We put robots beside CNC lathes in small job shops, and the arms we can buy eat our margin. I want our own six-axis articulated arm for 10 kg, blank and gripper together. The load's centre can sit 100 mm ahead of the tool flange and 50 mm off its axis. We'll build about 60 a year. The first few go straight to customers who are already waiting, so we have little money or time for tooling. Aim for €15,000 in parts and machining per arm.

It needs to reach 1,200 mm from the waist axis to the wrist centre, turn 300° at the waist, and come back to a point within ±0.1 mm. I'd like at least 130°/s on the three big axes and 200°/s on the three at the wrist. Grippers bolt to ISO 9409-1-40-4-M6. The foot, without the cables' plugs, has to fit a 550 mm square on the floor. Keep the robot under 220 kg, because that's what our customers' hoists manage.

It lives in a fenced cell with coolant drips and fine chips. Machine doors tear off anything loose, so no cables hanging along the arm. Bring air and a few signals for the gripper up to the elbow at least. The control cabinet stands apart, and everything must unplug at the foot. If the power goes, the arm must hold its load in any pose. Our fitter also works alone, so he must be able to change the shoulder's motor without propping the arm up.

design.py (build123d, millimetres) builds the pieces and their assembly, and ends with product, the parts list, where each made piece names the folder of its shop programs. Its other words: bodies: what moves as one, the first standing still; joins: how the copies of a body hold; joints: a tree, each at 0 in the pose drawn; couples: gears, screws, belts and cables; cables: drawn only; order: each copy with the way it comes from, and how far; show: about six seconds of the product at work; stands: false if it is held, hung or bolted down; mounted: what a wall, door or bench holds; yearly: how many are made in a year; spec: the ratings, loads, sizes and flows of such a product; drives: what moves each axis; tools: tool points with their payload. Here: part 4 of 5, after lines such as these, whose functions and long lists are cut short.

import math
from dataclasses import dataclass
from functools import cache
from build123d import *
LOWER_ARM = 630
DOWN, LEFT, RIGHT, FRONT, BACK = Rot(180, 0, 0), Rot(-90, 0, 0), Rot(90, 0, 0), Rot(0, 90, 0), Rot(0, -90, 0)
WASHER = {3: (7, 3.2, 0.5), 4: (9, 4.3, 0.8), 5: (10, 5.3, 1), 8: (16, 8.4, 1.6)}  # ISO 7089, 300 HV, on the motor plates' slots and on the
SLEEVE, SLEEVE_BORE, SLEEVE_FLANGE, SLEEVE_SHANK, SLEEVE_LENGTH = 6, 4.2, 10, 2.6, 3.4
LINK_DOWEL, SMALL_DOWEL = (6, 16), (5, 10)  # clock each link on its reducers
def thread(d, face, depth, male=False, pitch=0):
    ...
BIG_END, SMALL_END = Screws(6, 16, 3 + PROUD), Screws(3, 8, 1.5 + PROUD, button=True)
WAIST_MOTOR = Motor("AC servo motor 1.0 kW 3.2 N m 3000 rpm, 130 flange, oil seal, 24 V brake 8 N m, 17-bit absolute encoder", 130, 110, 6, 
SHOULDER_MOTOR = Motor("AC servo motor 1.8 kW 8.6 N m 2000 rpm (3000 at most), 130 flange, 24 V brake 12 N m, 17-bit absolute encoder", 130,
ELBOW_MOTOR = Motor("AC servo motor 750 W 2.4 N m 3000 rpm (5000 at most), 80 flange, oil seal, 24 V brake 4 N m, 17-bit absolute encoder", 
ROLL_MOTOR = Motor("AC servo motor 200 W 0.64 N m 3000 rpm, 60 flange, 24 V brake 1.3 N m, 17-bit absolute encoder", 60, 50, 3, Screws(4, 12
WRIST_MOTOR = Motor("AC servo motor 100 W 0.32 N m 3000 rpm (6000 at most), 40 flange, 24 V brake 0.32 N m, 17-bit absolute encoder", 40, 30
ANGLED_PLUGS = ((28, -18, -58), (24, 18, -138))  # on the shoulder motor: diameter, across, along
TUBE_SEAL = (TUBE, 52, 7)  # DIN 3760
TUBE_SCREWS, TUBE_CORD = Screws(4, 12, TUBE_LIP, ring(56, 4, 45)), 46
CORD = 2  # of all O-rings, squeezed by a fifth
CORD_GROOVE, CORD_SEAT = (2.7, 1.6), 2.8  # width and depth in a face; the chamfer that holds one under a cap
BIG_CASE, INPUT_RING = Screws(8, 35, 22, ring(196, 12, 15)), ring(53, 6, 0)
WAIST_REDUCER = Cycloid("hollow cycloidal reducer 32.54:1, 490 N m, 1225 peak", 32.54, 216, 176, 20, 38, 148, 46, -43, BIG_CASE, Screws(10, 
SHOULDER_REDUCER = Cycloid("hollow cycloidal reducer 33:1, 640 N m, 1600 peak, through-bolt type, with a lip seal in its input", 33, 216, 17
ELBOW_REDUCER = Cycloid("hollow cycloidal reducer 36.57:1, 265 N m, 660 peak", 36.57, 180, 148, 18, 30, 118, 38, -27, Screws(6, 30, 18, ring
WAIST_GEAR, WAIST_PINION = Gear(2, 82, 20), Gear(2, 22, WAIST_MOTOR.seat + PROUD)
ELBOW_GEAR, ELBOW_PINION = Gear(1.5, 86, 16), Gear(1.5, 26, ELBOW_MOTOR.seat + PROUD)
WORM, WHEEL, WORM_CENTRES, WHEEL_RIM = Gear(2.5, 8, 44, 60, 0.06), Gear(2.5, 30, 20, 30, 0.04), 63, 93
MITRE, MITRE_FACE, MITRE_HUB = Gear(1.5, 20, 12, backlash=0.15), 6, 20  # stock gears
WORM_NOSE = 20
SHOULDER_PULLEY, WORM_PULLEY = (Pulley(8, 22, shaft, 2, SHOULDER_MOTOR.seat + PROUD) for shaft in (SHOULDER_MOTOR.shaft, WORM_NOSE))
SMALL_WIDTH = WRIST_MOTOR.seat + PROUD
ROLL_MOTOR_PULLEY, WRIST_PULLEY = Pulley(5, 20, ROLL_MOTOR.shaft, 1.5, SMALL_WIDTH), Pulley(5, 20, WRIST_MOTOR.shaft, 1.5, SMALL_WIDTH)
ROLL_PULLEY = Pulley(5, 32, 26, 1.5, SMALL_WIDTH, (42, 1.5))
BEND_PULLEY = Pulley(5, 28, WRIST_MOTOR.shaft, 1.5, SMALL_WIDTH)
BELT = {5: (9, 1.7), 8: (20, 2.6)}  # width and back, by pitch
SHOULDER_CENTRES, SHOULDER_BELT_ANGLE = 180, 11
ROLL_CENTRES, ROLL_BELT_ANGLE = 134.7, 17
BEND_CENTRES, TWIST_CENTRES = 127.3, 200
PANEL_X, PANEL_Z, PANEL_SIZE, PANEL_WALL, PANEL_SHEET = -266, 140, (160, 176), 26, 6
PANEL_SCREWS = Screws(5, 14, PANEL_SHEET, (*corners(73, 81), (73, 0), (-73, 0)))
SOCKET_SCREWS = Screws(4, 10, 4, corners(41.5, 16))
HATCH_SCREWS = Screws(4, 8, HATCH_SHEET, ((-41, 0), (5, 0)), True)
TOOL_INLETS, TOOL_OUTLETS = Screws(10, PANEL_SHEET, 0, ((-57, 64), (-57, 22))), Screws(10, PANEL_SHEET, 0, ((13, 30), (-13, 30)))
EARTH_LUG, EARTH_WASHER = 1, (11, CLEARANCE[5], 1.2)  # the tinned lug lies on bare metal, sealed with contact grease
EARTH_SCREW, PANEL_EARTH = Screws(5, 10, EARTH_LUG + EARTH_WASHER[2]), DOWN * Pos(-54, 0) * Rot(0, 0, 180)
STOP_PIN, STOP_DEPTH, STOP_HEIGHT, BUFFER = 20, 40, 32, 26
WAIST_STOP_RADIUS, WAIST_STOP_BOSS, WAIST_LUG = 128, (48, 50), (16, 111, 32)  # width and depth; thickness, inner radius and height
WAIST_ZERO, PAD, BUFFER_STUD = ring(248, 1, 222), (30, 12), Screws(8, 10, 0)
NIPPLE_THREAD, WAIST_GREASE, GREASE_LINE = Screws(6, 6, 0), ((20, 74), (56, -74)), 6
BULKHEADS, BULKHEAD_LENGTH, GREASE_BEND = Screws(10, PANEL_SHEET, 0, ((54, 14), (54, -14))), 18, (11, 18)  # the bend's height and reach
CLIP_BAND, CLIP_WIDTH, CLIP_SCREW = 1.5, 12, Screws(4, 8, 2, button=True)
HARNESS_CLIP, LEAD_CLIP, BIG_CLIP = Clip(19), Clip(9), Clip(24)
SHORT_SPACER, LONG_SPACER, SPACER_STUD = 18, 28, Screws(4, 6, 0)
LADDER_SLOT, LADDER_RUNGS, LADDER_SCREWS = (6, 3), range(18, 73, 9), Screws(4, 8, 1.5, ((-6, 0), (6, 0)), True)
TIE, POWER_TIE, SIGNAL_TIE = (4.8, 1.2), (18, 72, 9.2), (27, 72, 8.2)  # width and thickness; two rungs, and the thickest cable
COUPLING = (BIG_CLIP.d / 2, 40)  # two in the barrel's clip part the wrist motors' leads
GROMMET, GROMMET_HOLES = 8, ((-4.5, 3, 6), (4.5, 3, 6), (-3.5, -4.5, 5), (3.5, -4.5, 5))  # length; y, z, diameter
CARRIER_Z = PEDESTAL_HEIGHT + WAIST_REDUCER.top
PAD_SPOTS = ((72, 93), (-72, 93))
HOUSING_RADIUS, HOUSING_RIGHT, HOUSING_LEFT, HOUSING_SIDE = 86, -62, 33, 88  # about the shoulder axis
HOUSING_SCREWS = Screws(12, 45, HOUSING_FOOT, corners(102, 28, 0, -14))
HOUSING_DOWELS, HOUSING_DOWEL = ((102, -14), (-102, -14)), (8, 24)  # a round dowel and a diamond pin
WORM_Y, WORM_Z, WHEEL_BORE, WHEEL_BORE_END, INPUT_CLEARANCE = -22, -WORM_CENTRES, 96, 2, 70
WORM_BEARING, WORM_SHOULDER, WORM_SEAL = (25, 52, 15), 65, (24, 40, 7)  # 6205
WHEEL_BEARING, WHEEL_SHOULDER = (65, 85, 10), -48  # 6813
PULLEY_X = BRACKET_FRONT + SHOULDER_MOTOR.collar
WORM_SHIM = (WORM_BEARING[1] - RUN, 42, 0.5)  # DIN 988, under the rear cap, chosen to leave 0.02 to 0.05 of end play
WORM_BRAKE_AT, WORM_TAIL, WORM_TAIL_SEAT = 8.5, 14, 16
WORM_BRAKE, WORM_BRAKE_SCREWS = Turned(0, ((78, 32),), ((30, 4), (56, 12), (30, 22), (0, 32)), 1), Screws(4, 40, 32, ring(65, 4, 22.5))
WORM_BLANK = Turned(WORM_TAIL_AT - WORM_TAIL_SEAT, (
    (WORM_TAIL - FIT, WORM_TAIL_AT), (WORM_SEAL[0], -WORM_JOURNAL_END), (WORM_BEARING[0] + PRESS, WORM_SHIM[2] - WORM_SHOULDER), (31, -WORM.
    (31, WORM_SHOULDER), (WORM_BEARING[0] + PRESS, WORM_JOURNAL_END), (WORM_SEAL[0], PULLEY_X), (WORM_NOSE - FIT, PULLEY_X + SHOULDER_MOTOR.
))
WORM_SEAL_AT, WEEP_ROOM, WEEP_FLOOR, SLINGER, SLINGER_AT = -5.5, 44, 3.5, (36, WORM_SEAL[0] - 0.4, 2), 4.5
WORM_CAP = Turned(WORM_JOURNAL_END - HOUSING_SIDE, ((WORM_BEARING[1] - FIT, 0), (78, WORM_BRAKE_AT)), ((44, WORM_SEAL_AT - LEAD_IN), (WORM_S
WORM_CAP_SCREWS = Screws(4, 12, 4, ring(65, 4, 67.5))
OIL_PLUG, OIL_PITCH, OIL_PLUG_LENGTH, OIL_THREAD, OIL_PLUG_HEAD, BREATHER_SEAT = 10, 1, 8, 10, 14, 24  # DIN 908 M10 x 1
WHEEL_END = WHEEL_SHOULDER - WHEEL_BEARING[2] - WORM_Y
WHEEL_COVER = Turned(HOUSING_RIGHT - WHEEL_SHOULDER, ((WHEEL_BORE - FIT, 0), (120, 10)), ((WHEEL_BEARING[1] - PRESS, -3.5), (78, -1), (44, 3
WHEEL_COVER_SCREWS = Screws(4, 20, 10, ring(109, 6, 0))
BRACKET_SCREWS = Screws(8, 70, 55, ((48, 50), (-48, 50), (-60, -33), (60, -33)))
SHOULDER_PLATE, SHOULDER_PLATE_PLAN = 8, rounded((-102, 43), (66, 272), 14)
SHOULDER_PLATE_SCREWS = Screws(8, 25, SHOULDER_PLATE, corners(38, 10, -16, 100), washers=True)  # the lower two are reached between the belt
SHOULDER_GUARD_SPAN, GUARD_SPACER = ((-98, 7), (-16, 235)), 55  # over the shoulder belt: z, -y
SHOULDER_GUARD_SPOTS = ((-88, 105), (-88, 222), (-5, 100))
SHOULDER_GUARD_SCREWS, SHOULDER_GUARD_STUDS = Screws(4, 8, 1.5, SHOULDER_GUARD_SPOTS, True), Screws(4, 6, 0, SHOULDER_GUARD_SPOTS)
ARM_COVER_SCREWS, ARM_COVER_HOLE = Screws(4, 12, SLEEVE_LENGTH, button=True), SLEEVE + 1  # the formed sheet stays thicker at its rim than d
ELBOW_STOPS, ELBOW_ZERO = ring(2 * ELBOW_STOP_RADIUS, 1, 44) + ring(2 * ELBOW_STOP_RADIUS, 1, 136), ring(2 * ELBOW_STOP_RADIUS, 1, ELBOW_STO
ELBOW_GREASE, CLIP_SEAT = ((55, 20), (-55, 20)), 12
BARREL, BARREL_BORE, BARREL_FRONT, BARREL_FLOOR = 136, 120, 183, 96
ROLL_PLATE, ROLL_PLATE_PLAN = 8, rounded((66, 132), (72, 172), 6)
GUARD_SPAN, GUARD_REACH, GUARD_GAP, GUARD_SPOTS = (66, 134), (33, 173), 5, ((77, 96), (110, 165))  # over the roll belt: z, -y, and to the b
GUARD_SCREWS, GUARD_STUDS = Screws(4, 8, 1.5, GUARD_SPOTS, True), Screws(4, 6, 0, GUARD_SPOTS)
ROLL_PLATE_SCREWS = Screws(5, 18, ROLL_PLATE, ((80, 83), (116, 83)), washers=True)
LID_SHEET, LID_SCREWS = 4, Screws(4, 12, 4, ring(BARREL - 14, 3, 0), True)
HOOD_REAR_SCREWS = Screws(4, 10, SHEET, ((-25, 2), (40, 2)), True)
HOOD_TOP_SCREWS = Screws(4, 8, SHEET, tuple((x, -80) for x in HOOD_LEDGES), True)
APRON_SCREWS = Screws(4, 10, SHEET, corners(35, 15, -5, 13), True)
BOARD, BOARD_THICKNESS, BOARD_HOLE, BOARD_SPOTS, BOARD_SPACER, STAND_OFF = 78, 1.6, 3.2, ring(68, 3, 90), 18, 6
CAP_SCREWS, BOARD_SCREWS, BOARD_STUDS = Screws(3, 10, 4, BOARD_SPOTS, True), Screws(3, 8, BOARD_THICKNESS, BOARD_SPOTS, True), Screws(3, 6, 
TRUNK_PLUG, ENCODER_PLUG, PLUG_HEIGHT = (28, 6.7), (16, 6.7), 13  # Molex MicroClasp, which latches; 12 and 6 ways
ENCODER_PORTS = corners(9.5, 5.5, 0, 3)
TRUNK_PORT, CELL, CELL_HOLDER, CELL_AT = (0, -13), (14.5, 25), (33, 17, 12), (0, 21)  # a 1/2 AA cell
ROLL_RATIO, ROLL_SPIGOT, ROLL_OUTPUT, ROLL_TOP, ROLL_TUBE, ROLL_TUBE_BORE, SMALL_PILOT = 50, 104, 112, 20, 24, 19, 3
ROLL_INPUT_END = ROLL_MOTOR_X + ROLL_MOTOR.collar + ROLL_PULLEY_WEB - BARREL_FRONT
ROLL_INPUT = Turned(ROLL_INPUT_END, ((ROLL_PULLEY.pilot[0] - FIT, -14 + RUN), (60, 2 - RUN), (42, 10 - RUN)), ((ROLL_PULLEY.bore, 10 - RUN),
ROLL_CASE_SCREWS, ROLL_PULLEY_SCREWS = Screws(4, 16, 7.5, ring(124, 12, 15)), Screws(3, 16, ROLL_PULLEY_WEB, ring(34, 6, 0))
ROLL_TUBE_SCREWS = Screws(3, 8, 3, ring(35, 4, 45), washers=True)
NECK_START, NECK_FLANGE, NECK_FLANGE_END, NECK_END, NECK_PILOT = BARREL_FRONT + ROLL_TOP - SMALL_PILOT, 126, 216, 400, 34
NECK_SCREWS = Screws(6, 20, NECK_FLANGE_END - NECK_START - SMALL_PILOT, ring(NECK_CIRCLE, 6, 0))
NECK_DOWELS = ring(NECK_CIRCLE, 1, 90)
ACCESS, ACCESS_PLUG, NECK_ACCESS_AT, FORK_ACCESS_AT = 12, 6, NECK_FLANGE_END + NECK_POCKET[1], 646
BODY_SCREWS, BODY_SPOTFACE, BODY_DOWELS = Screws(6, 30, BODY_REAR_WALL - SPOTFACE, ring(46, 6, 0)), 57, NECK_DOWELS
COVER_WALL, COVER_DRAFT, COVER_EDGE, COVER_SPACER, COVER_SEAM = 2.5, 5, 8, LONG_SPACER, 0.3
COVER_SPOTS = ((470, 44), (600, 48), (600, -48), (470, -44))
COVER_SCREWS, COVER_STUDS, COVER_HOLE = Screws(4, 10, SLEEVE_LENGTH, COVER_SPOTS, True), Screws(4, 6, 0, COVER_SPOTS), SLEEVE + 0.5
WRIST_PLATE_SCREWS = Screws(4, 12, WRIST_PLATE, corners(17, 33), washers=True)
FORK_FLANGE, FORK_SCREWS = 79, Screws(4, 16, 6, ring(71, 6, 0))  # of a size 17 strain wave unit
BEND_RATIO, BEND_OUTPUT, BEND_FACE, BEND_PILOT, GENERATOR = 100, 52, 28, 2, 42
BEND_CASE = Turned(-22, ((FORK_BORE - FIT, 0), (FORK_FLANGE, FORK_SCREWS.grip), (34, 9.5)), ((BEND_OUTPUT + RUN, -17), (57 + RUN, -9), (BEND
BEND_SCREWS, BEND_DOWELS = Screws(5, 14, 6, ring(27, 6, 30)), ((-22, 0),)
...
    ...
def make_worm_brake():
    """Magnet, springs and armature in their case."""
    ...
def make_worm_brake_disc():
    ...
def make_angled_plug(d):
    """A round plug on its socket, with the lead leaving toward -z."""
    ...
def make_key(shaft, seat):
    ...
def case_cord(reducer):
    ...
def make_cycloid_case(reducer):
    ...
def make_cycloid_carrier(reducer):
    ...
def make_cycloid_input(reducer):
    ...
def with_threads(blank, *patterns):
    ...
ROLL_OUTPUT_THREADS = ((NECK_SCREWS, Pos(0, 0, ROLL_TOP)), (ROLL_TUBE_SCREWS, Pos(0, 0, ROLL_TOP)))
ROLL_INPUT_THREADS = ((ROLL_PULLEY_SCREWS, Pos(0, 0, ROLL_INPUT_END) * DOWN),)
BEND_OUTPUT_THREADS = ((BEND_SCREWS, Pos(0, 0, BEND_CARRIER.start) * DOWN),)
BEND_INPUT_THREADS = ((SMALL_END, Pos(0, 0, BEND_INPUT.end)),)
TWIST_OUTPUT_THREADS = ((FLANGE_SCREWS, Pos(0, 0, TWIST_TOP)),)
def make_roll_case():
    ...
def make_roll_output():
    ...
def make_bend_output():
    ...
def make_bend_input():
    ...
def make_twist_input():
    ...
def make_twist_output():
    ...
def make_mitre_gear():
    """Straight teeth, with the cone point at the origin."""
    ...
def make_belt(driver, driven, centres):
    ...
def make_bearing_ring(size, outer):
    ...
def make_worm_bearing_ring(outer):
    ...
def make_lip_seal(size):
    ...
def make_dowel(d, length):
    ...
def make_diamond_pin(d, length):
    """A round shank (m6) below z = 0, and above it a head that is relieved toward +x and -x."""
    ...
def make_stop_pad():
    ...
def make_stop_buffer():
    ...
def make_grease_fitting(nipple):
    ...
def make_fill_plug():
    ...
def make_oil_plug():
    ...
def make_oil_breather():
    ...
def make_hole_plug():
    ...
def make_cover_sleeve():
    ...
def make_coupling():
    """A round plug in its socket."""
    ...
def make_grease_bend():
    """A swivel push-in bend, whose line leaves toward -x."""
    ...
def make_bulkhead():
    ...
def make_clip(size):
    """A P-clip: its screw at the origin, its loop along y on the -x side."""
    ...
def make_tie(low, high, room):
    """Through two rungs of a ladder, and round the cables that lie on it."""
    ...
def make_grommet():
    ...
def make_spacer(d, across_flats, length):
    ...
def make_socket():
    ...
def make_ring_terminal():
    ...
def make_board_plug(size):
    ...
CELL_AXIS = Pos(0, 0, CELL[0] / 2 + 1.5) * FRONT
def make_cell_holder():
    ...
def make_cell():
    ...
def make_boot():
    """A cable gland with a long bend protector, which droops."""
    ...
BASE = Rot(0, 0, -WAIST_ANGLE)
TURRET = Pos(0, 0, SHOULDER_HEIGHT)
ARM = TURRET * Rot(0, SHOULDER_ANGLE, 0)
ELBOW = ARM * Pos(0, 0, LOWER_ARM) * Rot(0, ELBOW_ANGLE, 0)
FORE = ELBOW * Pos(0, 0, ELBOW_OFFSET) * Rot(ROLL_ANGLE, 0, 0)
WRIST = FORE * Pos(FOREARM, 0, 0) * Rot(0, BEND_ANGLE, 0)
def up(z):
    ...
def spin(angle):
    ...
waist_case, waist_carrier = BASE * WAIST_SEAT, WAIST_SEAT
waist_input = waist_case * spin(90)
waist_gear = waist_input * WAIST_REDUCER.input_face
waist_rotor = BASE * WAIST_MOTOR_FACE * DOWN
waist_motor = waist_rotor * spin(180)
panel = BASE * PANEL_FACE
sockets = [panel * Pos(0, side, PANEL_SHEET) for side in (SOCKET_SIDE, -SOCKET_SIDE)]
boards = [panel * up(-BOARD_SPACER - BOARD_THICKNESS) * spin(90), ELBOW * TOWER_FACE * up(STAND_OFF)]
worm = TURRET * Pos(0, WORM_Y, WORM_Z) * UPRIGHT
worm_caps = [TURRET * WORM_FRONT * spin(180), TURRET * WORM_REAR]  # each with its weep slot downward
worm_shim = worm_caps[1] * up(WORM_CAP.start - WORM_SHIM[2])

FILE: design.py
worm_bearings = [seat * up(-WORM_BEARING[2]) for seat in (worm_caps[0] * up(WORM_CAP.start), worm_shim)]
worm_brake, worm_brake_disc = worm_caps[1] * up(WORM_BRAKE_AT), worm * up(-HOUSING_SIDE - WORM_BRAKE_AT) * DOWN
wheel = TURRET * Pos(0, WORM_Y, 0) * LEFT
wheel_bearing = wheel * up(WHEEL_END)
wheel_cover = TURRET * HOUSING_COVER_FACE
shoulder_case, shoulder_carrier = ARM * ARM_HUB, TURRET * ARM_HUB
shoulder_plate = TURRET * BRACKET_FACE
shoulder_motor = shoulder_plate * Pos(*SHOULDER_PLATE_AT)
shoulder_pulleys = [shoulder_motor * up(SHOULDER_MOTOR.collar), worm * up(PULLEY_X)]
elbow_case, elbow_carrier = ELBOW * ELBOW_SEAT, ARM * Pos(0, 0, LOWER_ARM) * ELBOW_SEAT
elbow_gear = elbow_case * ELBOW_REDUCER.input_face
elbow_motor = ELBOW * ELBOW_MOTOR_FACE * DOWN * spin(180)  # its plugs point back, and leave the way to the zero pin's hole free
elbow_rotor = elbow_motor * spin(90)
roll_case, roll_output = ELBOW * ROLL_SEAT, FORE * Pos(BARREL_FRONT, 0, 0) * FRONT
roll_pulley = roll_case * up(ROLL_INPUT_END) * DOWN  # the floor of its pilot
roll_plate = ELBOW * ROLL_LUG_FACE
roll_motor = roll_plate * Pos(*ROLL_PLATE_AT) * spin(180)
bend_case, bend_output = FORE * FORK_RIGHT, WRIST * BODY_RIGHT
wrist_plates = [FORE * BEND_MOTOR_FACE, FORE * TWIST_MOTOR_FACE]
wrist_motors = [plate * spin(180) for plate in wrist_plates]
mitres = [WRIST * LEFT, WRIST * FRONT * spin(180 / MITRE.teeth)]  # across the wrist, and along it
wrist_pulleys = [place * up(WRIST_MOTOR.collar) for place in (*wrist_motors, bend_case)] + [mitres[0] * up(MITRE_SEAT)]
twist_case, twist_input = WRIST * WRIST_NOSE, mitres[1] * up(WRIST_FRONT)
tool_flange = twist_case * up(TWIST_TOP)
pinions = [waist_rotor * up(WAIST_MOTOR.collar), elbow_rotor * up(ELBOW_MOTOR.collar)]
small_pulleys = [roll_motor * up(ROLL_MOTOR.collar), *wrist_pulleys]
tubes = [waist_carrier * WAIST_REDUCER.tube_face, shoulder_case * SHOULDER_REDUCER.tube_face, elbow_carrier * ELBOW_REDUCER.tube_face]
tube_seals = [BASE * WAIST_UNDERSIDE, wheel_cover * up(WHEEL_COVER.end), ELBOW * ELBOW_UNDERSIDE]
tube_mouths = [face * mouth for face, blank in zip(tubes, (WAIST_TUBE, SHOULDER_TUBE, ELBOW_TUBE)) for mouth in mouths(blank)]
stops = [waist_case * Pos(WAIST_STOP_RADIUS, 0), *(ELBOW * Pos(x, 0, z) * ELBOW_SEAT for x, z in ELBOW_STOPS)]
link_dowels = [case * Pos(*reducer.case_dowel[0]) for case, reducer in ((waist_case, WAIST_REDUCER), (shoulder_case, SHOULDER_REDUCER), (elbow_case, ELBOW_REDUCER))]
link_dowels += [carrier * Pos(*reducer.carrier_dowel[0], reducer.top) * DOWN for carrier, reducer in ((waist_carrier, WAIST_REDUCER), (shoulder_carrier, SHOULDER_REDUCER), (elbow_carrier, ELBOW_REDUCER))]
small_dowels = [face * Pos(x, y) * Rot(0, 0, math.degrees(math.atan2(y, x))) * DOWN for face, ((x, y),) in ((tool_flange, FLANGE_DOWELS), (FORE * BODY_JOINT, BODY_DOWELS), (FORE * NECK_JOINT, NECK_DOWELS), (WRIST * WRIST_JOINT, BEND_DOWELS))]
grease_bends = [BASE * WAIST_UNDERSIDE * Pos(*spot) for spot in WAIST_GREASE]
bulkheads = [panel * DOWN * Pos(*spot) for spot in BULKHEADS.spots]
nipples, outlets = ([bulkheads[k] * up(-PANEL_SHEET) * DOWN, ELBOW * ELBOW_UNDERSIDE * Pos(*ELBOW_GREASE[k])] for k in (0, 1))
fill_plugs = [*(WRIST * face for face in WRIST_PLUGS), *(ELBOW * face for face in ROLL_PORTS)]
air_ports, tool_sockets = ([panel * DOWN * Pos(*TOOL_INLETS.spots[k]), ELBOW * LID_FACE * DOWN * Pos(*TOOL_OUTLETS.spots[k])] for k in (0, 1))
covers = [FORE * BODY_RIGHT, FORE * BODY_LEFT]
arm_sleeves = [ARM * face for face in arm_cover_faces()]
forearm_sleeves = [face * Pos(*spot, COVER_SPACER) for face in covers for spot in COVER_SPOTS]
neck_plugs = [FORE * FRONT * Pos(*spot, NECK_ACCESS_AT + ACCESS_PLUG) * DOWN for spot in NECK_SCREWS.spots]
fork_plugs = [FORE * FRONT * Pos(*spot, FORK_ACCESS_AT) for spot in BODY_SCREWS.spots]
guard = roll_plate * up(ROLL_PLATE + LONG_SPACER)
shoulder_guard = shoulder_plate * up(SHOULDER_PLATE + GUARD_SPACER)
ladders = [BASE * face for face in LADDER_FACES]
short_spacers = [ELBOW * face for face in (ELBOW_CLIP, MOTOR_LEADS_CLIP, WRIST_LEADS_CLIP)]
harness_clips = [TURRET * HOUSING_CLIP * up(LONG_SPACER), *(ARM * face for face in ARM_CLIPS), short_spacers[0] * up(SHORT_SPACER)]
lead_clips, big_clip = [face * up(SHORT_SPACER) for face in short_spacers[1:]], ELBOW * BARREL_CLIP * up(LONG_SPACER)
couplings = [big_clip * Pos(side * COUPLING[0] / 2 - BIG_CLIP.reach, 0, BIG_CLIP.height) * LEFT for side in (1, -1)]
earths = [panel * PANEL_EARTH, ARM * ARM_EARTH]
boot = TURRET * BOOT_FACE
angled_plugs = [shoulder_motor * Pos(SHOULDER_MOTOR.frame / 2, across, along) for _, across, along in ANGLED_PLUGS]
CORD_DEPTH, CAP_CORD_DEPTH = CORD / 2 - CORD_GROOVE[1], -0.4 * CORD

# Each set of screws: its pattern, and for each joint that it holds the body and the face.
SCREW_SETS = {
    "Panel screw": (PANEL_SCREWS, ("pedestal", panel)),
    "Socket screw": (SOCKET_SCREWS, *(("pedestal", face) for face in sockets)),
    "Earth screw": (EARTH_SCREW, *zip(("pedestal", "lower arm"), earths)),
    "Ladder screw": (LADDER_SCREWS, *(("pedestal", face) for face in ladders)),
    "Clip screw": (CLIP_SCREW, *zip(("turret", "lower arm", "lower arm", "elbow"), harness_clips), *(("elbow", face) for face in (*lead_clips, big_clip))),
    "Board screw": (BOARD_SCREWS, ("pedestal", panel * PANEL_BOARD * up(BOARD_SPACER))),
    "Hatch screw": (HATCH_SCREWS, ("pedestal", panel * up(PANEL_SHEET))),
    "Big case screw": (BIG_CASE, ("pedestal", waist_case)),
    "Shoulder case screw": (SHOULDER_REDUCER.case_screws, ("lower arm", shoulder_case)),
    "Worm brake screw": (WORM_BRAKE_SCREWS, ("turret", worm_brake)),
    "Waist gear screw": (WAIST_REDUCER.input_screws, ("waist gear", waist_gear)),
    "Waist motor screw": (WAIST_MOTOR.screws, ("pedestal", BASE * WAIST_MOTOR_FACE)),
    "Tube screw": (TUBE_SCREWS, *zip(("turret", "lower arm", "lower arm"), tubes)),
    "Big end screw": (BIG_END, ("waist rotor", waist_rotor * up(WAIST_MOTOR.tip)), ("elbow rotor", elbow_rotor * up(ELBOW_MOTOR.tip)), *zip(("shoulder rotor", "worm"), (place * up(SHOULDER_MOTOR.seat) for place in shoulder_pulleys))),
    "Turntable screw": (WAIST_REDUCER.carrier_screws, ("turret", up(CARRIER_Z))),
    "Housing screw": (HOUSING_SCREWS, ("turret", TABLE_FACE)),
    "Worm cap screw": (WORM_CAP_SCREWS, *(("turret", face) for face in worm_caps)),
    "Shoulder carrier screw": (SHOULDER_REDUCER.carrier_screws, ("turret", TURRET * HOUSING_REDUCER_FACE)),
    "Wheel screw": (SHOULDER_REDUCER.input_screws, ("wheel", shoulder_carrier * SHOULDER_REDUCER.input_face)),
    "Wheel cover screw": (WHEEL_COVER_SCREWS, ("turret", wheel_cover)),
    "Bracket screw": (BRACKET_SCREWS, ("turret", wheel_cover)),
    "Shoulder motor screw": (SHOULDER_MOTOR.screws, ("turret", shoulder_motor * DOWN)),
    "Shoulder plate screw": (SHOULDER_PLATE_SCREWS, ("turret", shoulder_plate)),
    "Shoulder guard screw": (SHOULDER_GUARD_SCREWS, ("turret", shoulder_guard)),
    "Arm cover screw": (ARM_COVER_SCREWS, *(("lower arm", face) for face in arm_sleeves)),
    "Elbow case screw": (ELBOW_REDUCER.case_screws, ("elbow", elbow_case)),
    "Elbow gear screw": (ELBOW_REDUCER.input_screws, ("elbow gear", elbow_gear)),
    "Elbow motor screw": (ELBOW_MOTOR.screws, ("elbow", ELBOW * ELBOW_MOTOR_FACE)),
    "Arm head screw": (ELBOW_REDUCER.carrier_screws, ("lower arm", ARM * ARM_HEAD_JOINT)),
    "Roll case screw": (ROLL_CASE_SCREWS, ("elbow", roll_case)),
    "Roll pulley screw": (ROLL_PULLEY_SCREWS, ("roll input", roll_pulley)),
    "Roll tube screw": (ROLL_TUBE_SCREWS, ("forearm", roll_output * up(ROLL_TOP))),
    "Roll motor screw": (ROLL_MOTOR.screws, ("elbow", roll_motor * DOWN)),
    "Roll plate screw": (ROLL_PLATE_SCREWS, ("elbow", roll_plate)),
    "Guard screw": (GUARD_SCREWS, ("elbow", guard)),
    "Lid screw": (LID_SCREWS, ("elbow", ELBOW * LID_FACE)),
    "Hood rear screw": (HOOD_REAR_SCREWS, ("elbow", ELBOW * HOOD_REAR_FACE)),
    "Hood top screw": (HOOD_TOP_SCREWS, ("elbow", ELBOW * HOOD_TOP_FACE)),
    "Apron screw": (APRON_SCREWS, ("elbow", ELBOW * APRON_FACE)),
    "Cap screw": (CAP_SCREWS, ("elbow", boards[1] * up(BOARD_THICKNESS + BOARD_SPACER))),
    "Neck screw": (NECK_SCREWS, ("forearm", FORE * NECK_JOINT)),
    "Body screw": (BODY_SCREWS, ("forearm", FORE * BODY_JOINT)),
    "Fork screw": (FORK_SCREWS, ("forearm", bend_case), ("forearm", FORE * FORK_LEFT)),
    "Wrist motor screw": (WRIST_MOTOR.screws, *(("forearm", motor * DOWN) for motor in wrist_motors)),
    "Wrist plate screw": (WRIST_PLATE_SCREWS, *(("forearm", face) for face in wrist_plates)),
    "Pulley screw": (SMALL_END, *zip(("roll rotor", "bend rotor", "twist rotor", "bend input", "cross shaft"), (place * up(WRIST_MOTOR.seat) for place in small_pulleys))),
    "Mitre screw": (SMALL_END, *zip(("cross shaft", "twist input"), (place * MITRE_ENDS[0] for place in mitres))),
    "Forearm cover screw": (COVER_SCREWS, *(("forearm", face * up(COVER_SPACER)) for face in covers)),
    "Wrist screw": (BEND_SCREWS, ("wrist", WRIST * WRIST_JOINT)),
    "Trunnion screw": (TRUNNION_SCREWS, ("wrist", mitres[0] * up(TRUNNION_FACE))),
    "Cartridge screw": (CARTRIDGE_SCREWS, ("wrist", WRIST * FRONT * up(CARTRIDGE_FACE))),
    "Twist case screw": (TWIST_CASE_SCREWS, ("wrist", twist_case)),
    "Flange screw": (FLANGE_SCREWS, ("flange", tool_flange)),
}


def screws(name):
    pattern, *joints = SCREW_SETS[name]
    return [screw for _, face in joints for screw in pattern.on(face)]


def each(places, piece):
    return [place * piece for place in places]


def at_spots(face, spots):
    return [face * Pos(*spot) for spot in spots]


def washers(name):
    pattern, *joints = SCREW_SETS[name]
    return each([place for _, face in joints for place in at_spots(face * up(pattern.grip), pattern.spots)], washer(*WASHER[pattern.d]))


if __name__ == "__main__":
    assembly = Compound(children=[
        BASE * make_pedestal(),  # Pedestal-1
        panel * make_connector_plate(),  # Connector plate-1
        panel * up(PANEL_SHEET) * make_cell_hatch(),  # Cell hatch-1
        *each(air_ports, make_bulkhead()),  # Air bulkhead
        *each(tool_sockets, make_bulkhead()),  # Tool socket
        sockets[0] * make_socket(),  # Power socket-1
        sockets[1] * make_socket(),  # Signal socket-1
        *each(earths, make_ring_terminal()),  # Earth terminal
        *each([face * up(EARTH_LUG) for face in earths], washer(*EARTH_WASHER)),  # Earth washer
        *each(ladders, make_harness_ladder()),  # Harness ladder
        ladders[0] * make_tie(*POWER_TIE),  # Power tie-1
        ladders[1] * make_tie(*SIGNAL_TIE),  # Signal tie-1
        *each(harness_clips, make_clip(HARNESS_CLIP)),  # Harness clip
        *each(lead_clips, make_clip(LEAD_CLIP)),  # Lead clip
        big_clip * make_clip(BIG_CLIP),  # Big clip-1
        *each(couplings, make_coupling()),  # Wrist coupling
        *each(short_spacers, make_spacer(4, 7, SHORT_SPACER)),  # Short spacer
        FORE * Pos(NECK_END + BODY_SCREWS.grip - GROMMET, 0, 0) * make_grommet(),  # Cable grommet-1
        *each(grease_bends, make_grease_bend()),  # Grease bend
        *each(bulkheads, make_bulkhead()),  # Grease bulkhead
        *each(boards, make_junction_board()),  # Junction board
        *each(at_spots(ELBOW * TOWER_FACE, BOARD_SPOTS), make_spacer(3, 5.5, STAND_OFF)),  # Board stand-off
        *each(at_spots(panel * PANEL_BOARD, BOARD_SPOTS) + at_spots(boards[1] * up(BOARD_THICKNESS), BOARD_SPOTS), make_spacer(3, 5.5, BOARD_SPACER)),  # Board spacer
        *each([board * Pos(*TRUNK_PORT) for board in boards], make_board_plug(TRUNK_PLUG)),  # Trunk plug
        *each([port for board in boards for port in at_spots(board, ENCODER_PORTS)], make_board_plug(ENCODER_PLUG)),  # Encoder plug
        *each([board * Pos(*CELL_AT, BOARD_THICKNESS) for board in boards], make_cell_holder()),  # Cell holder
        *each([board * Pos(*CELL_AT, BOARD_THICKNESS) * CELL_AXIS * up(-CELL[1] / 2) for board in boards], make_cell()),  # Backup cell
        waist_motor * make_stator(WAIST_MOTOR),  # Waist stator-1
        waist_rotor * make_rotor(WAIST_MOTOR),  # Waist rotor-1
        waist_motor * make_brake(WAIST_MOTOR),  # Waist brake-1
        waist_motor * make_encoder(WAIST_MOTOR),  # Waist encoder-1
        waist_motor * up(WAIST_MOTOR.pilot_height) * DOWN * make_lip_seal(WAIST_MOTOR.seal),  # Waist motor seal-1
        waist_motor * up(CORD_DEPTH) * make_o_ring(WAIST_MOTOR.pilot + 5),  # Waist motor O-ring-1
        pinions[0] * make_waist_pinion(),  # Waist pinion-1
        *each([pinions[0] * up(WAIST_PINION.width), pinions[1] * up(ELBOW_PINION.width)], make_pinion_washer()),  # Pinion washer
        waist_gear * make_waist_gear(),  # Waist gear-1
        waist_case * make_cycloid_case(WAIST_REDUCER),  # Waist reducer case-1
        waist_carrier * make_cycloid_carrier(WAIST_REDUCER),  # Waist reducer carrier-1
        waist_input * make_cycloid_input(WAIST_REDUCER),  # Waist reducer input-1
        waist_case * up(-CORD_DEPTH) * make_o_ring(case_cord(WAIST_REDUCER)),  # Waist reducer O-ring-1
        tubes[0] * make_waist_tube(),  # Waist tube-1
        *each(tube_mouths, make_tube_bush()),  # Tube bush
        *each(link_dowels, make_diamond_pin(*LINK_DOWEL)),  # Link dowel
        *each([face * up(-TUBE_SEAL[2]) for face in tube_seals], make_lip_seal(TUBE_SEAL)),  # Tube seal
        *each([face * up(CORD_DEPTH) for face in tubes], make_o_ring(TUBE_CORD)),  # Tube O-ring
        *each(nipples, make_grease_fitting(True)),  # Grease nipple
        *each(outlets, make_grease_fitting(False)),  # Grease plug
        *each(fill_plugs, make_fill_plug()),  # Fill plug
        *each(stops, make_stop_pin()),  # Stop pin
        *each(stops, make_stop_buffer()),  # Stop buffer
        make_turntable(),  # Turntable-1
        *each(at_spots(TABLE_FACE, PAD_SPOTS), make_stop_pad()),  # Stop pad
        *each(at_spots(TABLE_FACE * up(-HOUSING_DOWEL[1] / 2), HOUSING_DOWELS[:1]), make_dowel(*HOUSING_DOWEL)),  # Housing dowel
        *each(at_spots(TABLE_FACE, HOUSING_DOWELS[1:]), make_diamond_pin(*HOUSING_DOWEL)),  # Housing pin
        TURRET * make_shoulder_housing(),  # Shoulder housing-1
        *each([TURRET * OIL_DRAIN, TURRET * OIL_LEVEL], make_oil_plug()),  # Oil plug
        TURRET * OIL_BREATHER * make_oil_breather(),  # Oil breather-1
        worm * make_worm(),  # Worm-1
        shoulder_pulleys[1] * make_key(WORM_NOSE, SHOULDER_MOTOR.seat),  # Worm key-1
        worm * WORM_KEYS[1][0] * make_key(WORM_TAIL, WORM_TAIL_SEAT),  # Brake key-1
        worm_brake * make_worm_brake(),  # Worm brake-1
        worm_brake_disc * make_worm_brake_disc(),  # Worm brake disc-1
        *each(worm_bearings, make_worm_bearing_ring(False)),  # Worm bearing inner
        *each(worm_bearings, make_worm_bearing_ring(True)),  # Worm bearing outer
        worm_shim * washer(*WORM_SHIM),  # Worm shim-1
        *each(worm_caps, make_worm_cap()),  # Worm cap
        *each([cap * up(CAP_CORD_DEPTH) for cap in worm_caps], make_o_ring(WORM_BEARING[1] + CORD)),  # Worm cap O-ring
        *each([cap * up(WORM_SEAL_AT) for cap in worm_caps], make_lip_seal(WORM_SEAL)),  # Worm seal
        *each([cap * up(SLINGER_AT) for cap in worm_caps], washer(*SLINGER)),  # Worm slinger
        wheel * make_worm_wheel(),  # Worm wheel-1
        wheel_bearing * make_bearing_ring(WHEEL_BEARING, False),  # Wheel bearing inner-1
        wheel_bearing * make_bearing_ring(WHEEL_BEARING, True),  # Wheel bearing outer-1

        wheel_cover * make_wheel_cover(),  # Wheel cover-1
        wheel_cover * up(CAP_CORD_DEPTH) * make_o_ring(WHEEL_BORE + CORD),  # Wheel cover O-ring-1
        shoulder_case * make_cycloid_case(SHOULDER_REDUCER),  # Shoulder reducer case-1
        shoulder_carrier * make_cycloid_carrier(SHOULDER_REDUCER),  # Shoulder reducer carrier-1
        shoulder_carrier * make_cycloid_input(SHOULDER_REDUCER),  # Shoulder reducer input-1
        shoulder_carrier * up(SHOULDER_REDUCER.back + TUBE_SEAL[2]) * DOWN * make_lip_seal(TUBE_SEAL),  # Shoulder reducer seal-1
        shoulder_carrier * up(SHOULDER_REDUCER.top + CORD_DEPTH) * make_o_ring(case_cord(SHOULDER_REDUCER)),  # Shoulder reducer O-ring-1
        tubes[1] * make_shoulder_tube(),  # Shoulder tube-1
        TURRET * make_motor_bracket(),  # Motor bracket-1
        boot * make_boot(),  # Cable boot-1
        shoulder_plate * make_shoulder_plate(),  # Shoulder plate-1
        shoulder_motor * make_stator(SHOULDER_MOTOR),  # Shoulder stator-1
        shoulder_motor * make_rotor(SHOULDER_MOTOR),  # Shoulder rotor-1
        shoulder_motor * make_brake(SHOULDER_MOTOR),  # Shoulder brake-1
        shoulder_motor * make_encoder(SHOULDER_MOTOR),  # Shoulder encoder-1
        shoulder_motor * make_motor_shield(),  # Shoulder motor shield-1
        angled_plugs[0] * make_angled_plug(ANGLED_PLUGS[0][0]),  # Shoulder power plug-1
        angled_plugs[1] * make_angled_plug(ANGLED_PLUGS[1][0]),  # Shoulder signal plug-1
        shoulder_pulleys[0] * make_shoulder_pulley(),  # Shoulder pulley-1
        shoulder_pulleys[1] * make_worm_pulley(),  # Worm pulley-1
        *each([place * up(SHOULDER_PULLEY.width) for place in shoulder_pulleys], make_big_flange()),  # Big flange
        shoulder_pulleys[0] * spin(-90 - SHOULDER_BELT_ANGLE) * make_belt(SHOULDER_PULLEY, WORM_PULLEY, SHOULDER_CENTRES),  # Shoulder belt-1
        shoulder_guard * make_shoulder_guard(),  # Shoulder guard-1
        *each(at_spots(shoulder_plate * up(SHOULDER_PLATE), SHOULDER_GUARD_SPOTS), make_spacer(4, 8, GUARD_SPACER)),  # Guard spacer
        ARM * make_lower_arm(),  # Lower arm-1
        ARM * make_arm_cover(),  # Arm cover-1
        ELBOW * make_elbow_housing(),  # Elbow housing-1
        elbow_case * make_cycloid_case(ELBOW_REDUCER),  # Elbow reducer case-1
        elbow_carrier * make_cycloid_carrier(ELBOW_REDUCER),  # Elbow reducer carrier-1
        elbow_case * make_cycloid_input(ELBOW_REDUCER),  # Elbow reducer input-1
        elbow_case * up(-CORD_DEPTH) * make_o_ring(case_cord(ELBOW_REDUCER)),  # Elbow reducer O-ring-1
        tubes[2] * make_elbow_tube(),  # Elbow tube-1
        elbow_gear * make_elbow_gear(),  # Elbow gear-1
        pinions[1] * make_elbow_pinion(),  # Elbow pinion-1
        elbow_motor * make_stator(ELBOW_MOTOR),  # Elbow stator-1
        elbow_rotor * make_rotor(ELBOW_MOTOR),  # Elbow rotor-1
        elbow_motor * make_brake(ELBOW_MOTOR),  # Elbow brake-1
        elbow_motor * make_encoder(ELBOW_MOTOR),  # Elbow encoder-1
        elbow_motor * up(ELBOW_MOTOR.pilot_height) * DOWN * make_lip_seal(ELBOW_MOTOR.seal),  # Elbow motor seal-1
        elbow_motor * up(CORD_DEPTH) * make_o_ring(ELBOW_MOTOR.pilot + 5),  # Elbow motor O-ring-1
        ELBOW * make_elbow_hood(),  # Elbow hood-1
        ELBOW * make_elbow_apron(),  # Elbow apron-1
        ELBOW * LID_FACE * make_elbow_lid(),  # Elbow lid-1
        ELBOW * TOWER_FACE * make_board_cap(),  # Board cap-1
        roll_case * make_roll_case(),  # Roll reducer case-1
        roll_output * make_roll_output(),  # Roll reducer output-1
        roll_case * with_threads(ROLL_INPUT, *ROLL_INPUT_THREADS),  # Roll reducer input-1
        roll_output * up(ROLL_TOP) * make_roll_tube(),  # Roll tube-1
        roll_pulley * up(-ROLL_PULLEY.pilot[1]) * make_roll_pulley(),  # Roll pulley-1
        roll_plate * make_roll_plate(),  # Roll plate-1
        roll_motor * make_stator(ROLL_MOTOR),  # Roll stator-1
        roll_motor * make_rotor(ROLL_MOTOR),  # Roll rotor-1
        roll_motor * make_brake(ROLL_MOTOR),  # Roll brake-1
        roll_motor * make_encoder(ROLL_MOTOR),  # Roll encoder-1
        small_pulleys[0] * make_roll_motor_pulley(),  # Roll motor pulley-1
        small_pulleys[0] * spin(90 + ROLL_BELT_ANGLE) * make_belt(ROLL_MOTOR_PULLEY, ROLL_PULLEY, ROLL_CENTRES),  # Roll belt-1
        guard * make_belt_guard(),  # Belt guard-1
        *each([place * up(SMALL_WIDTH) for place in small_pulleys], make_small_flange()),  # Small flange
        FORE * make_forearm_neck(),  # Forearm neck-1
        FORE * make_forearm_body(),  # Forearm body-1
        *each(neck_plugs + fork_plugs, make_hole_plug()),  # Hole plug
        *each(covers, make_forearm_cover()),  # Forearm cover
        *each(arm_sleeves + forearm_sleeves, make_cover_sleeve()),  # Cover sleeve
        *each([*at_spots(covers[0], COVER_SPOTS), *at_spots(covers[1], COVER_SPOTS), *at_spots(roll_plate * up(ROLL_PLATE), GUARD_SPOTS), TURRET * HOUSING_CLIP, ELBOW * BARREL_CLIP], make_spacer(4, 8, LONG_SPACER)),  # Long spacer
        *each(wrist_plates, make_wrist_plate()),  # Wrist plate
        *each(wrist_motors, make_stator(WRIST_MOTOR)),  # Wrist stator
        *each(wrist_motors, make_rotor(WRIST_MOTOR)),  # Wrist rotor
        *each(wrist_motors, make_brake(WRIST_MOTOR)),  # Wrist brake
        *each(wrist_motors, make_encoder(WRIST_MOTOR)),  # Wrist encoder
        *each([*wrist_pulleys[:2], wrist_pulleys[3]], make_wrist_pulley()),  # Wrist pulley
        wrist_pulleys[2] * make_bend_pulley(),  # Bend pulley-1
        wrist_pulleys[0] * spin(180) * make_belt(WRIST_PULLEY, BEND_PULLEY, BEND_CENTRES),  # Bend belt-1
        wrist_pulleys[1] * spin(180) * make_belt(WRIST_PULLEY, WRIST_PULLEY, TWIST_CENTRES),  # Twist belt-1
        bend_case * flanged(BEND_CASE, FORK_SCREWS),  # Bend reducer case-1
        bend_output * make_bend_output(),  # Bend reducer output-1
        bend_case * make_bend_input(),  # Bend reducer input-1
        FORE * FORK_LEFT * make_fork_cap(),  # Fork cap-1
        mitres[0] * up(FORK_BEARING_AT) * make_bearing_ring(FORK_BEARING, False),  # Fork bearing inner-1
        mitres[0] * up(FORK_BEARING_AT) * make_bearing_ring(FORK_BEARING, True),  # Fork bearing outer-1
        WRIST * make_wrist_housing(),  # Wrist housing-1
        mitres[0] * make_trunnion(),  # Trunnion-1
        mitres[0] * up(TRUNNION_FACE + CAP_CORD_DEPTH) * make_o_ring(WRIST_BORE + CORD),  # Trunnion O-ring-1
        mitres[0] * up(MITRE_SEAL_AT) * make_lip_seal(MITRE_SEAL),  # Mitre seal-1
        WRIST * FRONT * make_cartridge(),  # Cartridge-1
        *each(mitres, make_mitre_shaft()),  # Mitre shaft
        *each(mitres, make_mitre_gear()),  # Mitre gear
        *each([shaft * seat for shaft in mitres for seat in MITRE_KEYS], make_key(WRIST_MOTOR.shaft, WRIST_MOTOR.seat)),  # Mitre key
        *each([shaft * up(MITRE_START + MITRE.width) for shaft in mitres], washer(*MITRE_SHIM)),  # Mitre shim
        *each([shaft * up(MITRE_START - MITRE_WASHER[2]) for shaft in mitres], washer(*MITRE_WASHER)),  # Mitre washer
        *each([shaft * up(z) for shaft in mitres for z in MITRE_BEARINGS_AT], make_bearing_ring(MITRE_BEARING, False)),  # Mitre bearing inner
        *each([shaft * up(z) for shaft in mitres for z in MITRE_BEARINGS_AT], make_bearing_ring(MITRE_BEARING, True)),  # Mitre bearing outer
        twist_case * flanged(TWIST_CASE, TWIST_CASE_SCREWS),  # Twist reducer case-1
        twist_case * make_twist_output(),  # Twist reducer output-1
        twist_input * make_twist_input(),  # Twist reducer input-1
        *each(small_dowels, make_diamond_pin(*SMALL_DOWEL)),  # Small dowel
        tool_flange * make_tool_flange(),  # Tool flange-1
        *screws("Panel screw"),  # Panel screw
        *screws("Socket screw"),  # Socket screw
        *screws("Earth screw"),  # Earth screw
        *screws("Ladder screw"),  # Ladder screw
        *screws("Clip screw"),  # Clip screw
        *screws("Board screw"),  # Board screw
        *screws("Hatch screw"),  # Hatch screw
        *screws("Big case screw"),  # Big case screw
        *screws("Shoulder case screw"),  # Shoulder case screw
        *screws("Worm brake screw"),  # Worm brake screw
        *screws("Waist gear screw"),  # Waist gear screw
        *screws("Waist motor screw"),  # Waist motor screw
        *screws("Tube screw"),  # Tube screw
        *screws("Big end screw"),  # Big end screw
        *screws("Turntable screw"),  # Turntable screw
        *screws("Housing screw"),  # Housing screw
        *screws("Worm cap screw"),  # Worm cap screw
        *screws("Shoulder carrier screw"),  # Shoulder carrier screw
        *screws("Wheel screw"),  # Wheel screw
        *screws("Wheel cover screw"),  # Wheel cover screw
        *screws("Bracket screw"),  # Bracket screw
        *screws("Shoulder motor screw"),  # Shoulder motor screw
        *washers("Shoulder plate screw"),  # Shoulder plate washer
        *screws("Shoulder plate screw"),  # Shoulder plate screw
        *screws("Shoulder guard screw"),  # Shoulder guard screw
        *screws("Arm cover screw"),  # Arm cover screw
        *screws("Elbow case screw"),  # Elbow case screw
        *screws("Elbow gear screw"),  # Elbow gear screw
        *screws("Elbow motor screw"),  # Elbow motor screw
        *screws("Arm head screw"),  # Arm head screw
        *screws("Roll case screw"),  # Roll case screw
        *screws("Roll pulley screw"),  # Roll pulley screw
        *washers("Roll tube screw"),  # Roll tube washer
        *screws("Roll tube screw"),  # Roll tube screw
        *screws("Roll motor screw"),  # Roll motor screw
        *washers("Roll plate screw"),  # Roll plate washer
        *screws("Roll plate screw"),  # Roll plate screw
        *screws("Guard screw"),  # Guard screw
        *screws("Lid screw"),  # Lid screw
        *screws("Hood rear screw"),  # Hood rear screw
        *screws("Hood top screw"),  # Hood top screw
        *screws("Apron screw"),  # Apron screw
        *screws("Cap screw"),  # Cap screw
        *screws("Neck screw"),  # Neck screw
        *screws("Body screw"),  # Body screw
        *screws("Fork screw"),  # Fork screw
        *screws("Wrist motor screw"),  # Wrist motor screw
        *washers("Wrist plate screw"),  # Wrist plate washer
        *screws("Wrist plate screw"),  # Wrist plate screw
        *screws("Pulley screw"),  # Pulley screw
        *screws("Mitre screw"),  # Mitre screw
        *screws("Forearm cover screw"),  # Forearm cover screw
        *screws("Wrist screw"),  # Wrist screw
        *screws("Trunnion screw"),  # Trunnion screw
        *screws("Cartridge screw"),  # Cartridge screw
        *screws("Twist case screw"),  # Twist case screw
        *screws("Flange screw"),  # Flange screw
    ])


# ================================================================ The product
def copies(piece, count=1, first=1):
    return [f"{piece}-{k}" for k in range(first, first + count)]


def one(*pieces):
    return [f"{piece}-1" for piece in pieces]


def screw_copies(name, joint):
    count = len(SCREW_SETS[name][0].spots)
    return copies(name, count, joint * count + 1)


def washer_name(screw):
    return screw.replace("screw", "washer")


def washer_copies(name, joint):
    return [washer_name(screw) for screw in screw_copies(name, joint) if SCREW_SETS[name][0].washers]


def way(face):
    return list(Plane(face).z_dir)


def made(name, material, finish, **more):
    return {name: {"folder": name.lower().replace(" ", "_"), "material": material, "finish": finish, **more}}


def bought(name, what, finish="steel", material="steel", grams=None, threads=(), **more):
    return {name: {"bought": what, "finish": finish, "material": material, **({"grams": grams} if grams else {}), **({"threads": threads} if threads else {}), **more}}


def standard(what, *names):
    return {name: {"bought": what} for name in names}


def tapped(*patterns):
    return [hole for screws, face in patterns for hole in screws.threads(face)]


def stud(d, length, pitch=0):
    return [thread(d, Pos(), length, True, pitch)]


def motor_parts(joint):
    return [f"{joint} {part}" for part in ("stator", "rotor", "brake", "encoder")]


def motor_pieces(joint, motor):
    pieces = {}
    for name, finish, grams in zip(motor_parts(joint), (BLACK, "steel", BLACK, "black plastic"), motor.grams):
        pieces |= bought(name, motor.name, finish, grams=grams)
    pieces[f"{joint} rotor"]["threads"] = motor.end_screw.threads(Pos(0, 0, motor.tip))
    return pieces


def reducer_pieces(joint, name, grams, output, output_threads, input_threads):
    return (bought(f"{joint} reducer case", name, "blackened steel", grams=grams[0]) | bought(f"{joint} reducer {output}", name, "blackened steel", grams=grams[1], threads=tapped(*output_threads))
            | bought(f"{joint} reducer input", name, grams=grams[2], threads=tapped(*input_threads)))


def cycloid_pieces(joint, reducer):
    carrier = () if reducer.through else ((TUBE_SCREWS, reducer.tube_face), (reducer.carrier_screws, Pos(0, 0, reducer.top)))
    pieces = reducer_pieces(joint, reducer.name, reducer.grams, "carrier", carrier, [(reducer.input_screws, reducer.input_face)])
    if reducer.through:
        pieces[f"{joint} reducer case"]["threads"] = TUBE_SCREWS.threads(reducer.tube_face)
    return pieces


def sealed_bearing(place, number, size, grams):
    what = "ball bearing {}-2RS, {} x {} x {}".format(number, *size)
    return bought(f"{place} bearing inner", what, grams=grams[0]) | bought(f"{place} bearing outer", what, grams=grams[1])


def o_ring(name, circle):
    return bought(name, f"O-ring {circle - CORD} x {CORD} NBR 70", "black rubber", "rubber NBR")


def belt(name, driver, driven, centres, finish):
    length = round(2 * centres / driver.pitch + (driver.teeth + driven.teeth) / 2) * driver.pitch
    return bought(name, f"toothed belt HTD {length}-{driver.pitch}M-{BELT[driver.pitch][0]}, glass cord", finish, "rubber CR")


def spacer(name, d, length):
    return bought(name, f"hexagon spacer M{d} x {length}, male-female", "nickel", "brass", threads=stud(d, 6) + [thread(d, Pos(0, 0, length), min(length - 1, 8))])


WHITE, BLACK = "#e2e4e4 paint", "black paint"
CAST_ALLOY, BAR_ALLOY, SHEET_STEEL, GEAR_STEEL = "aluminium A356", "aluminium 6061-T6", "steel DC01", "case-hardening steel 16MnCr5"
PIECES = [
    made("Pedestal", "cast iron", BLACK),
    made("Connector plate", "mild steel S235", BLACK),
    made("Cell hatch", SHEET_STEEL, BLACK),
    made("Stop pin", "structural steel S355", "blackened steel"),
    made("Junction board", "FR4", "green plastic"),
    made("Turntable", "ductile iron", WHITE),
    made("Shoulder housing", "ductile iron", WHITE),
    made("Motor bracket", BAR_ALLOY, BLACK),
    made("Shoulder plate", "mild steel S235", BLACK),
    made("Lower arm", CAST_ALLOY, WHITE),
    made("Arm cover", "ABS", WHITE, inside="black plastic"),
    made("Elbow housing", CAST_ALLOY, WHITE),
    made("Elbow hood", SHEET_STEEL, WHITE),
    made("Elbow apron", SHEET_STEEL, WHITE),
    made("Elbow lid", SHEET_STEEL, WHITE),
    made("Belt guard", SHEET_STEEL, WHITE),
    made("Shoulder guard", SHEET_STEEL, WHITE),
    made("Harness ladder", SHEET_STEEL, "zinc steel"),
    made("Board cap", "acetal (POM)", "black plastic"),
    made("Forearm neck", CAST_ALLOY, WHITE),
    made("Forearm body", CAST_ALLOY, WHITE),
    made("Forearm cover", "ABS", WHITE),
    made("Wrist housing", BAR_ALLOY, WHITE),
    made("Tool flange", "steel C45", "blackened steel"),
    made("Roll plate", "mild steel S235", "blackened steel"),
    *(made(name, GEAR_STEEL, "steel") for name in ("Waist gear", "Waist pinion", "Elbow gear", "Elbow pinion")),
    *(made(name, "steel C45", "blackened steel") for name in ("Waist tube", "Shoulder tube", "Elbow tube")),
    *(made(name, "steel C45", "steel") for name in ("Trunnion", "Mitre shaft")),
    *(made(name, "acetal (POM)", "black plastic") for name in ("Roll tube", "Tube bush")),
    *(made(name, BAR_ALLOY, "aluminium") for name in ("Worm cap", "Wheel cover", "Fork cap", "Cartridge", "Shoulder pulley", "Roll motor pulley", "Roll pulley", "Wrist pulley", "Bend pulley", "Worm pulley")),
    made("Wrist plate", "mild steel S235", "zinc steel"),
    *(made(name, "structural steel S355", "zinc steel") for name in ("Pinion washer", "Big flange")),
    made("Small flange", "mild steel S235", "zinc steel"),
    *(motor_pieces(*pair) for pair in (("Waist", WAIST_MOTOR), ("Shoulder", SHOULDER_MOTOR), ("Elbow", ELBOW_MOTOR), ("Roll", ROLL_MOTOR), ("Wrist", WRIST_MOTOR))),
    bought("Shoulder motor shield", SHOULDER_MOTOR.name, "aluminium", "aluminium", 100),
    *(bought(f"{joint} motor seal", motor.name, "black rubber", "rubber NBR") for joint, motor in (("Waist", WAIST_MOTOR), ("Elbow", ELBOW_MOTOR))),
    bought("Worm", f"worm of a matched set, centres {WORM_CENTRES}, {WORM.teeth} starts, case-hardened and ground", material=GEAR_STEEL, threads=BIG_END.threads(up(WORM_BLANK.end))),
    bought("Worm wheel", f"throated wheel of a matched worm set, centres {WORM_CENTRES}, {WHEEL.teeth} teeth, CuSn12Ni2", "bronze", "phosphor bronze"),
    *(bought(name, "spring-applied brake 24 V 8 N m, keyed hub", finish, grams=grams) for name, finish, grams in (("Worm brake", BLACK, 850), ("Worm brake disc", "steel", 100))),
    *(bought(name, SHOULDER_MOTOR.name, "nickel", "zinc", 90) for name in ("Shoulder power plug", "Shoulder signal plug")),
    *(cycloid_pieces(*pair) for pair in (("Waist", WAIST_REDUCER), ("Shoulder", SHOULDER_REDUCER), ("Elbow", ELBOW_REDUCER))),
    bought("Shoulder reducer seal", SHOULDER_REDUCER.name, "black rubber", "rubber NBR"),
    reducer_pieces("Roll", f"hollow strain wave reducer {ROLL_RATIO}:1, 39 N m, 98 peak, crossed-roller bearing", (1000, 950, 250), "output", ROLL_OUTPUT_THREADS, ROLL_INPUT_THREADS),
    reducer_pieces("Bend", f"strain wave reducer size 17, high-torque type, {BEND_RATIO}:1, 31 N m, 70 peak, crossed-roller bearing", (330, 290, 80), "output", BEND_OUTPUT_THREADS, BEND_INPUT_THREADS),
    reducer_pieces("Twist", f"strain wave reducer size 17, {TWIST_RATIO}:1, 16 N m, 34 peak, crossed-roller bearing", (340, 340, 90), "output", TWIST_OUTPUT_THREADS, ()),
    bought("Mitre gear", f"stock mitre gear module {MITRE.module}, {MITRE.teeth} teeth, hardened, keyed bore"),
    bought("Mitre shim", "precision shim 8 x 12 x 1, chosen to set the mesh"),
    bought("Worm shim", "precision shim DIN 988 42 x 52 x 0.5"),
    bought("Worm slinger", "slinger ring 24 x 36 x 2 NBR", "black rubber", "rubber NBR"),
    bought("Mitre washer", "end washer 3.4 x 12 x 1.5"),
    bought("Mitre key", f"parallel key DIN 6885 A 2 x 2 x {key_length(WRIST_MOTOR.seat)}"),
    bought("Worm key", f"parallel key DIN 6885 A 6 x 6 x {key_length(SHOULDER_MOTOR.seat)}"),
    bought("Brake key", f"parallel key DIN 6885 A 5 x 5 x {key_length(WORM_TAIL_SEAT)}"),
    standard("BEARING 6205", "Worm bearing inner", "Worm bearing outer"),
    *(sealed_bearing(*entry) for entry in (("Wheel", 6813, WHEEL_BEARING, (55, 75)), ("Fork", 6805, FORK_BEARING, (8, 14)), ("Mitre", 6800, MITRE_BEARING, (2, 3)))),
    standard("ISO2338 {}x{}".format(*HOUSING_DOWEL), "Housing dowel"),
    *(bought(name, "diamond locating pin {} x {}, hardened and ground, with a round m6 shank to press in".format(*size)) for name, size in (("Housing pin", HOUSING_DOWEL), ("Link dowel", LINK_DOWEL), ("Small dowel", SMALL_DOWEL))),
    belt("Shoulder belt", SHOULDER_PULLEY, WORM_PULLEY, SHOULDER_CENTRES, "#7a4a22 rubber"),
    belt("Roll belt", ROLL_MOTOR_PULLEY, ROLL_PULLEY, ROLL_CENTRES, "black rubber"),
    belt("Bend belt", WRIST_PULLEY, BEND_PULLEY, BEND_CENTRES, "black rubber"),
    belt("Twist belt", WRIST_PULLEY, WRIST_PULLEY, TWIST_CENTRES, "black rubber"),
    o_ring("Waist motor O-ring", WAIST_MOTOR.pilot + 5),
    o_ring("Elbow motor O-ring", ELBOW_MOTOR.pilot + 5),
    o_ring("Tube O-ring", TUBE_CORD),
    o_ring("Worm cap O-ring", WORM_BEARING[1] + CORD),
    o_ring("Wheel cover O-ring", WHEEL_BORE + CORD),
    o_ring("Trunnion O-ring", WRIST_BORE + CORD),
    *(o_ring(f"{joint} reducer O-ring", case_cord(reducer)) for joint, reducer in (("Waist", WAIST_REDUCER), ("Shoulder", SHOULDER_REDUCER), ("Elbow", ELBOW_REDUCER))),
    *(bought(name, "shaft seal DIN 3760 A {} x {} x {} NBR".format(*size), "black rubber", "rubber NBR") for name, size in (("Tube seal", TUBE_SEAL), ("Worm seal", WORM_SEAL), ("Mitre seal", MITRE_SEAL))),
    bought("Grease nipple", "grease nipple DIN 71412 A M6", "zinc steel", threads=stud(NIPPLE_THREAD.d, NIPPLE_THREAD.length)),
    bought("Grease plug", "relief vent plug M6, opens at 0.05 bar", "zinc steel", threads=stud(NIPPLE_THREAD.d, NIPPLE_THREAD.length)),
    bought("Fill plug", "hexagon socket plug M6 with sealing coat", "blackened steel", threads=stud(NIPPLE_THREAD.d, NIPPLE_THREAD.length)),
    bought("Oil plug", "screw plug DIN 908 M10 x 1 with captive seal", "zinc steel", threads=stud(OIL_PLUG, OIL_PLUG_LENGTH, OIL_PITCH)),
    bought("Oil breather", "breather plug M10 x 1 with splash baffle and captive seal", "zinc steel", threads=stud(OIL_PLUG, OIL_PLUG_LENGTH, OIL_PITCH)),
    bought("Hole plug", f"push-in blanking plug for a {ACCESS} hole, {ACCESS_PLUG} long", "white plastic", "TPE"),
    bought("Cover sleeve", f"flanged compression limiter for M4, {SLEEVE} across, {SLEEVE_SHANK} under its flange", "zinc steel"),
    bought("Stop buffer", f"polyurethane sleeve {STOP_PIN} x {BUFFER} x {STOP_HEIGHT - 1}, 90 Shore A", "black rubber", "rubber PU"),
    bought("Stop pad", "stop buffer {} x {}, polyurethane on a steel plate with M8 stud".format(*PAD), "black plastic", grams=25, threads=stud(BUFFER_STUD.d, BUFFER_STUD.length)),
    spacer("Board stand-off", 3, STAND_OFF),
    spacer("Board spacer", 3, BOARD_SPACER),
    spacer("Short spacer", 4, SHORT_SPACER),
    spacer("Long spacer", 4, LONG_SPACER),
    spacer("Guard spacer", 4, GUARD_SPACER),
    bought("Grease bend", f"swivel push-in bend M6 for a {GREASE_LINE} mm grease line", "nickel", "brass", threads=stud(NIPPLE_THREAD.d, NIPPLE_THREAD.length)),
    bought("Grease bulkhead", f"push-in bulkhead M10 for a {GREASE_LINE} mm grease line, M6 inside", "nickel", "brass", threads=stud(BULKHEADS.d, BULKHEADS.length) + NIPPLE_THREAD.threads(up(-BULKHEADS.length) * DOWN)),
    bought("Air bulkhead", "push-in bulkhead M10 for a 6 mm air line, M6 inside", "nickel", "brass", threads=stud(BULKHEADS.d, BULKHEADS.length)),
    bought("Tool socket", "round panel socket M8, 8 poles, 30 V 1.5 A, keyed, M10 thread", "nickel", "brass", threads=stud(BULKHEADS.d, BULKHEADS.length)),
    bought("Wrist coupling", "round in-line plug and socket, 5 poles + earth, 250 V 5 A, keyed", "black plastic", "PA6", 15),
    *(bought(name, f"P-clip DIN 3016 {size.d} x {CLIP_WIDTH}, rubber lined", "zinc steel", grams=grams) for name, size, grams in (("Harness clip", HARNESS_CLIP, 8), ("Lead clip", LEAD_CLIP, 5), ("Big clip", BIG_CLIP, 10))),
    *(bought(name, f"cable tie {TIE[0]} wide", "black plastic", "PA6", flexible=True) for name in ("Power tie", "Signal tie")),
    bought("Cable grommet", f"split grommet {NECK_PILOT} x {GROMMET} for four cables", "black rubber", "rubber NBR"),
    bought("Power socket", "modular heavy-duty panel socket size 10B, 3 x 40 A, 8 x 16 A and 21 x 10 A + earth, 250 V, keyed", "dark grey paint", "aluminium", 160),
    bought("Signal socket", "heavy-duty panel socket size 10B, 24 poles + screen, keyed", "dark grey paint", "aluminium", 150),
    bought("Earth terminal", "ring terminal M5 for 2.5 to 4 mm2", "tin", "copper"),
    bought("Earth washer", "serrated spring contact washer M5", "steel", "stainless steel 304"),
    bought("Trunk plug", "Molex MicroClasp header with latching plug, 12 ways, keyed", "white plastic", "PA6"),
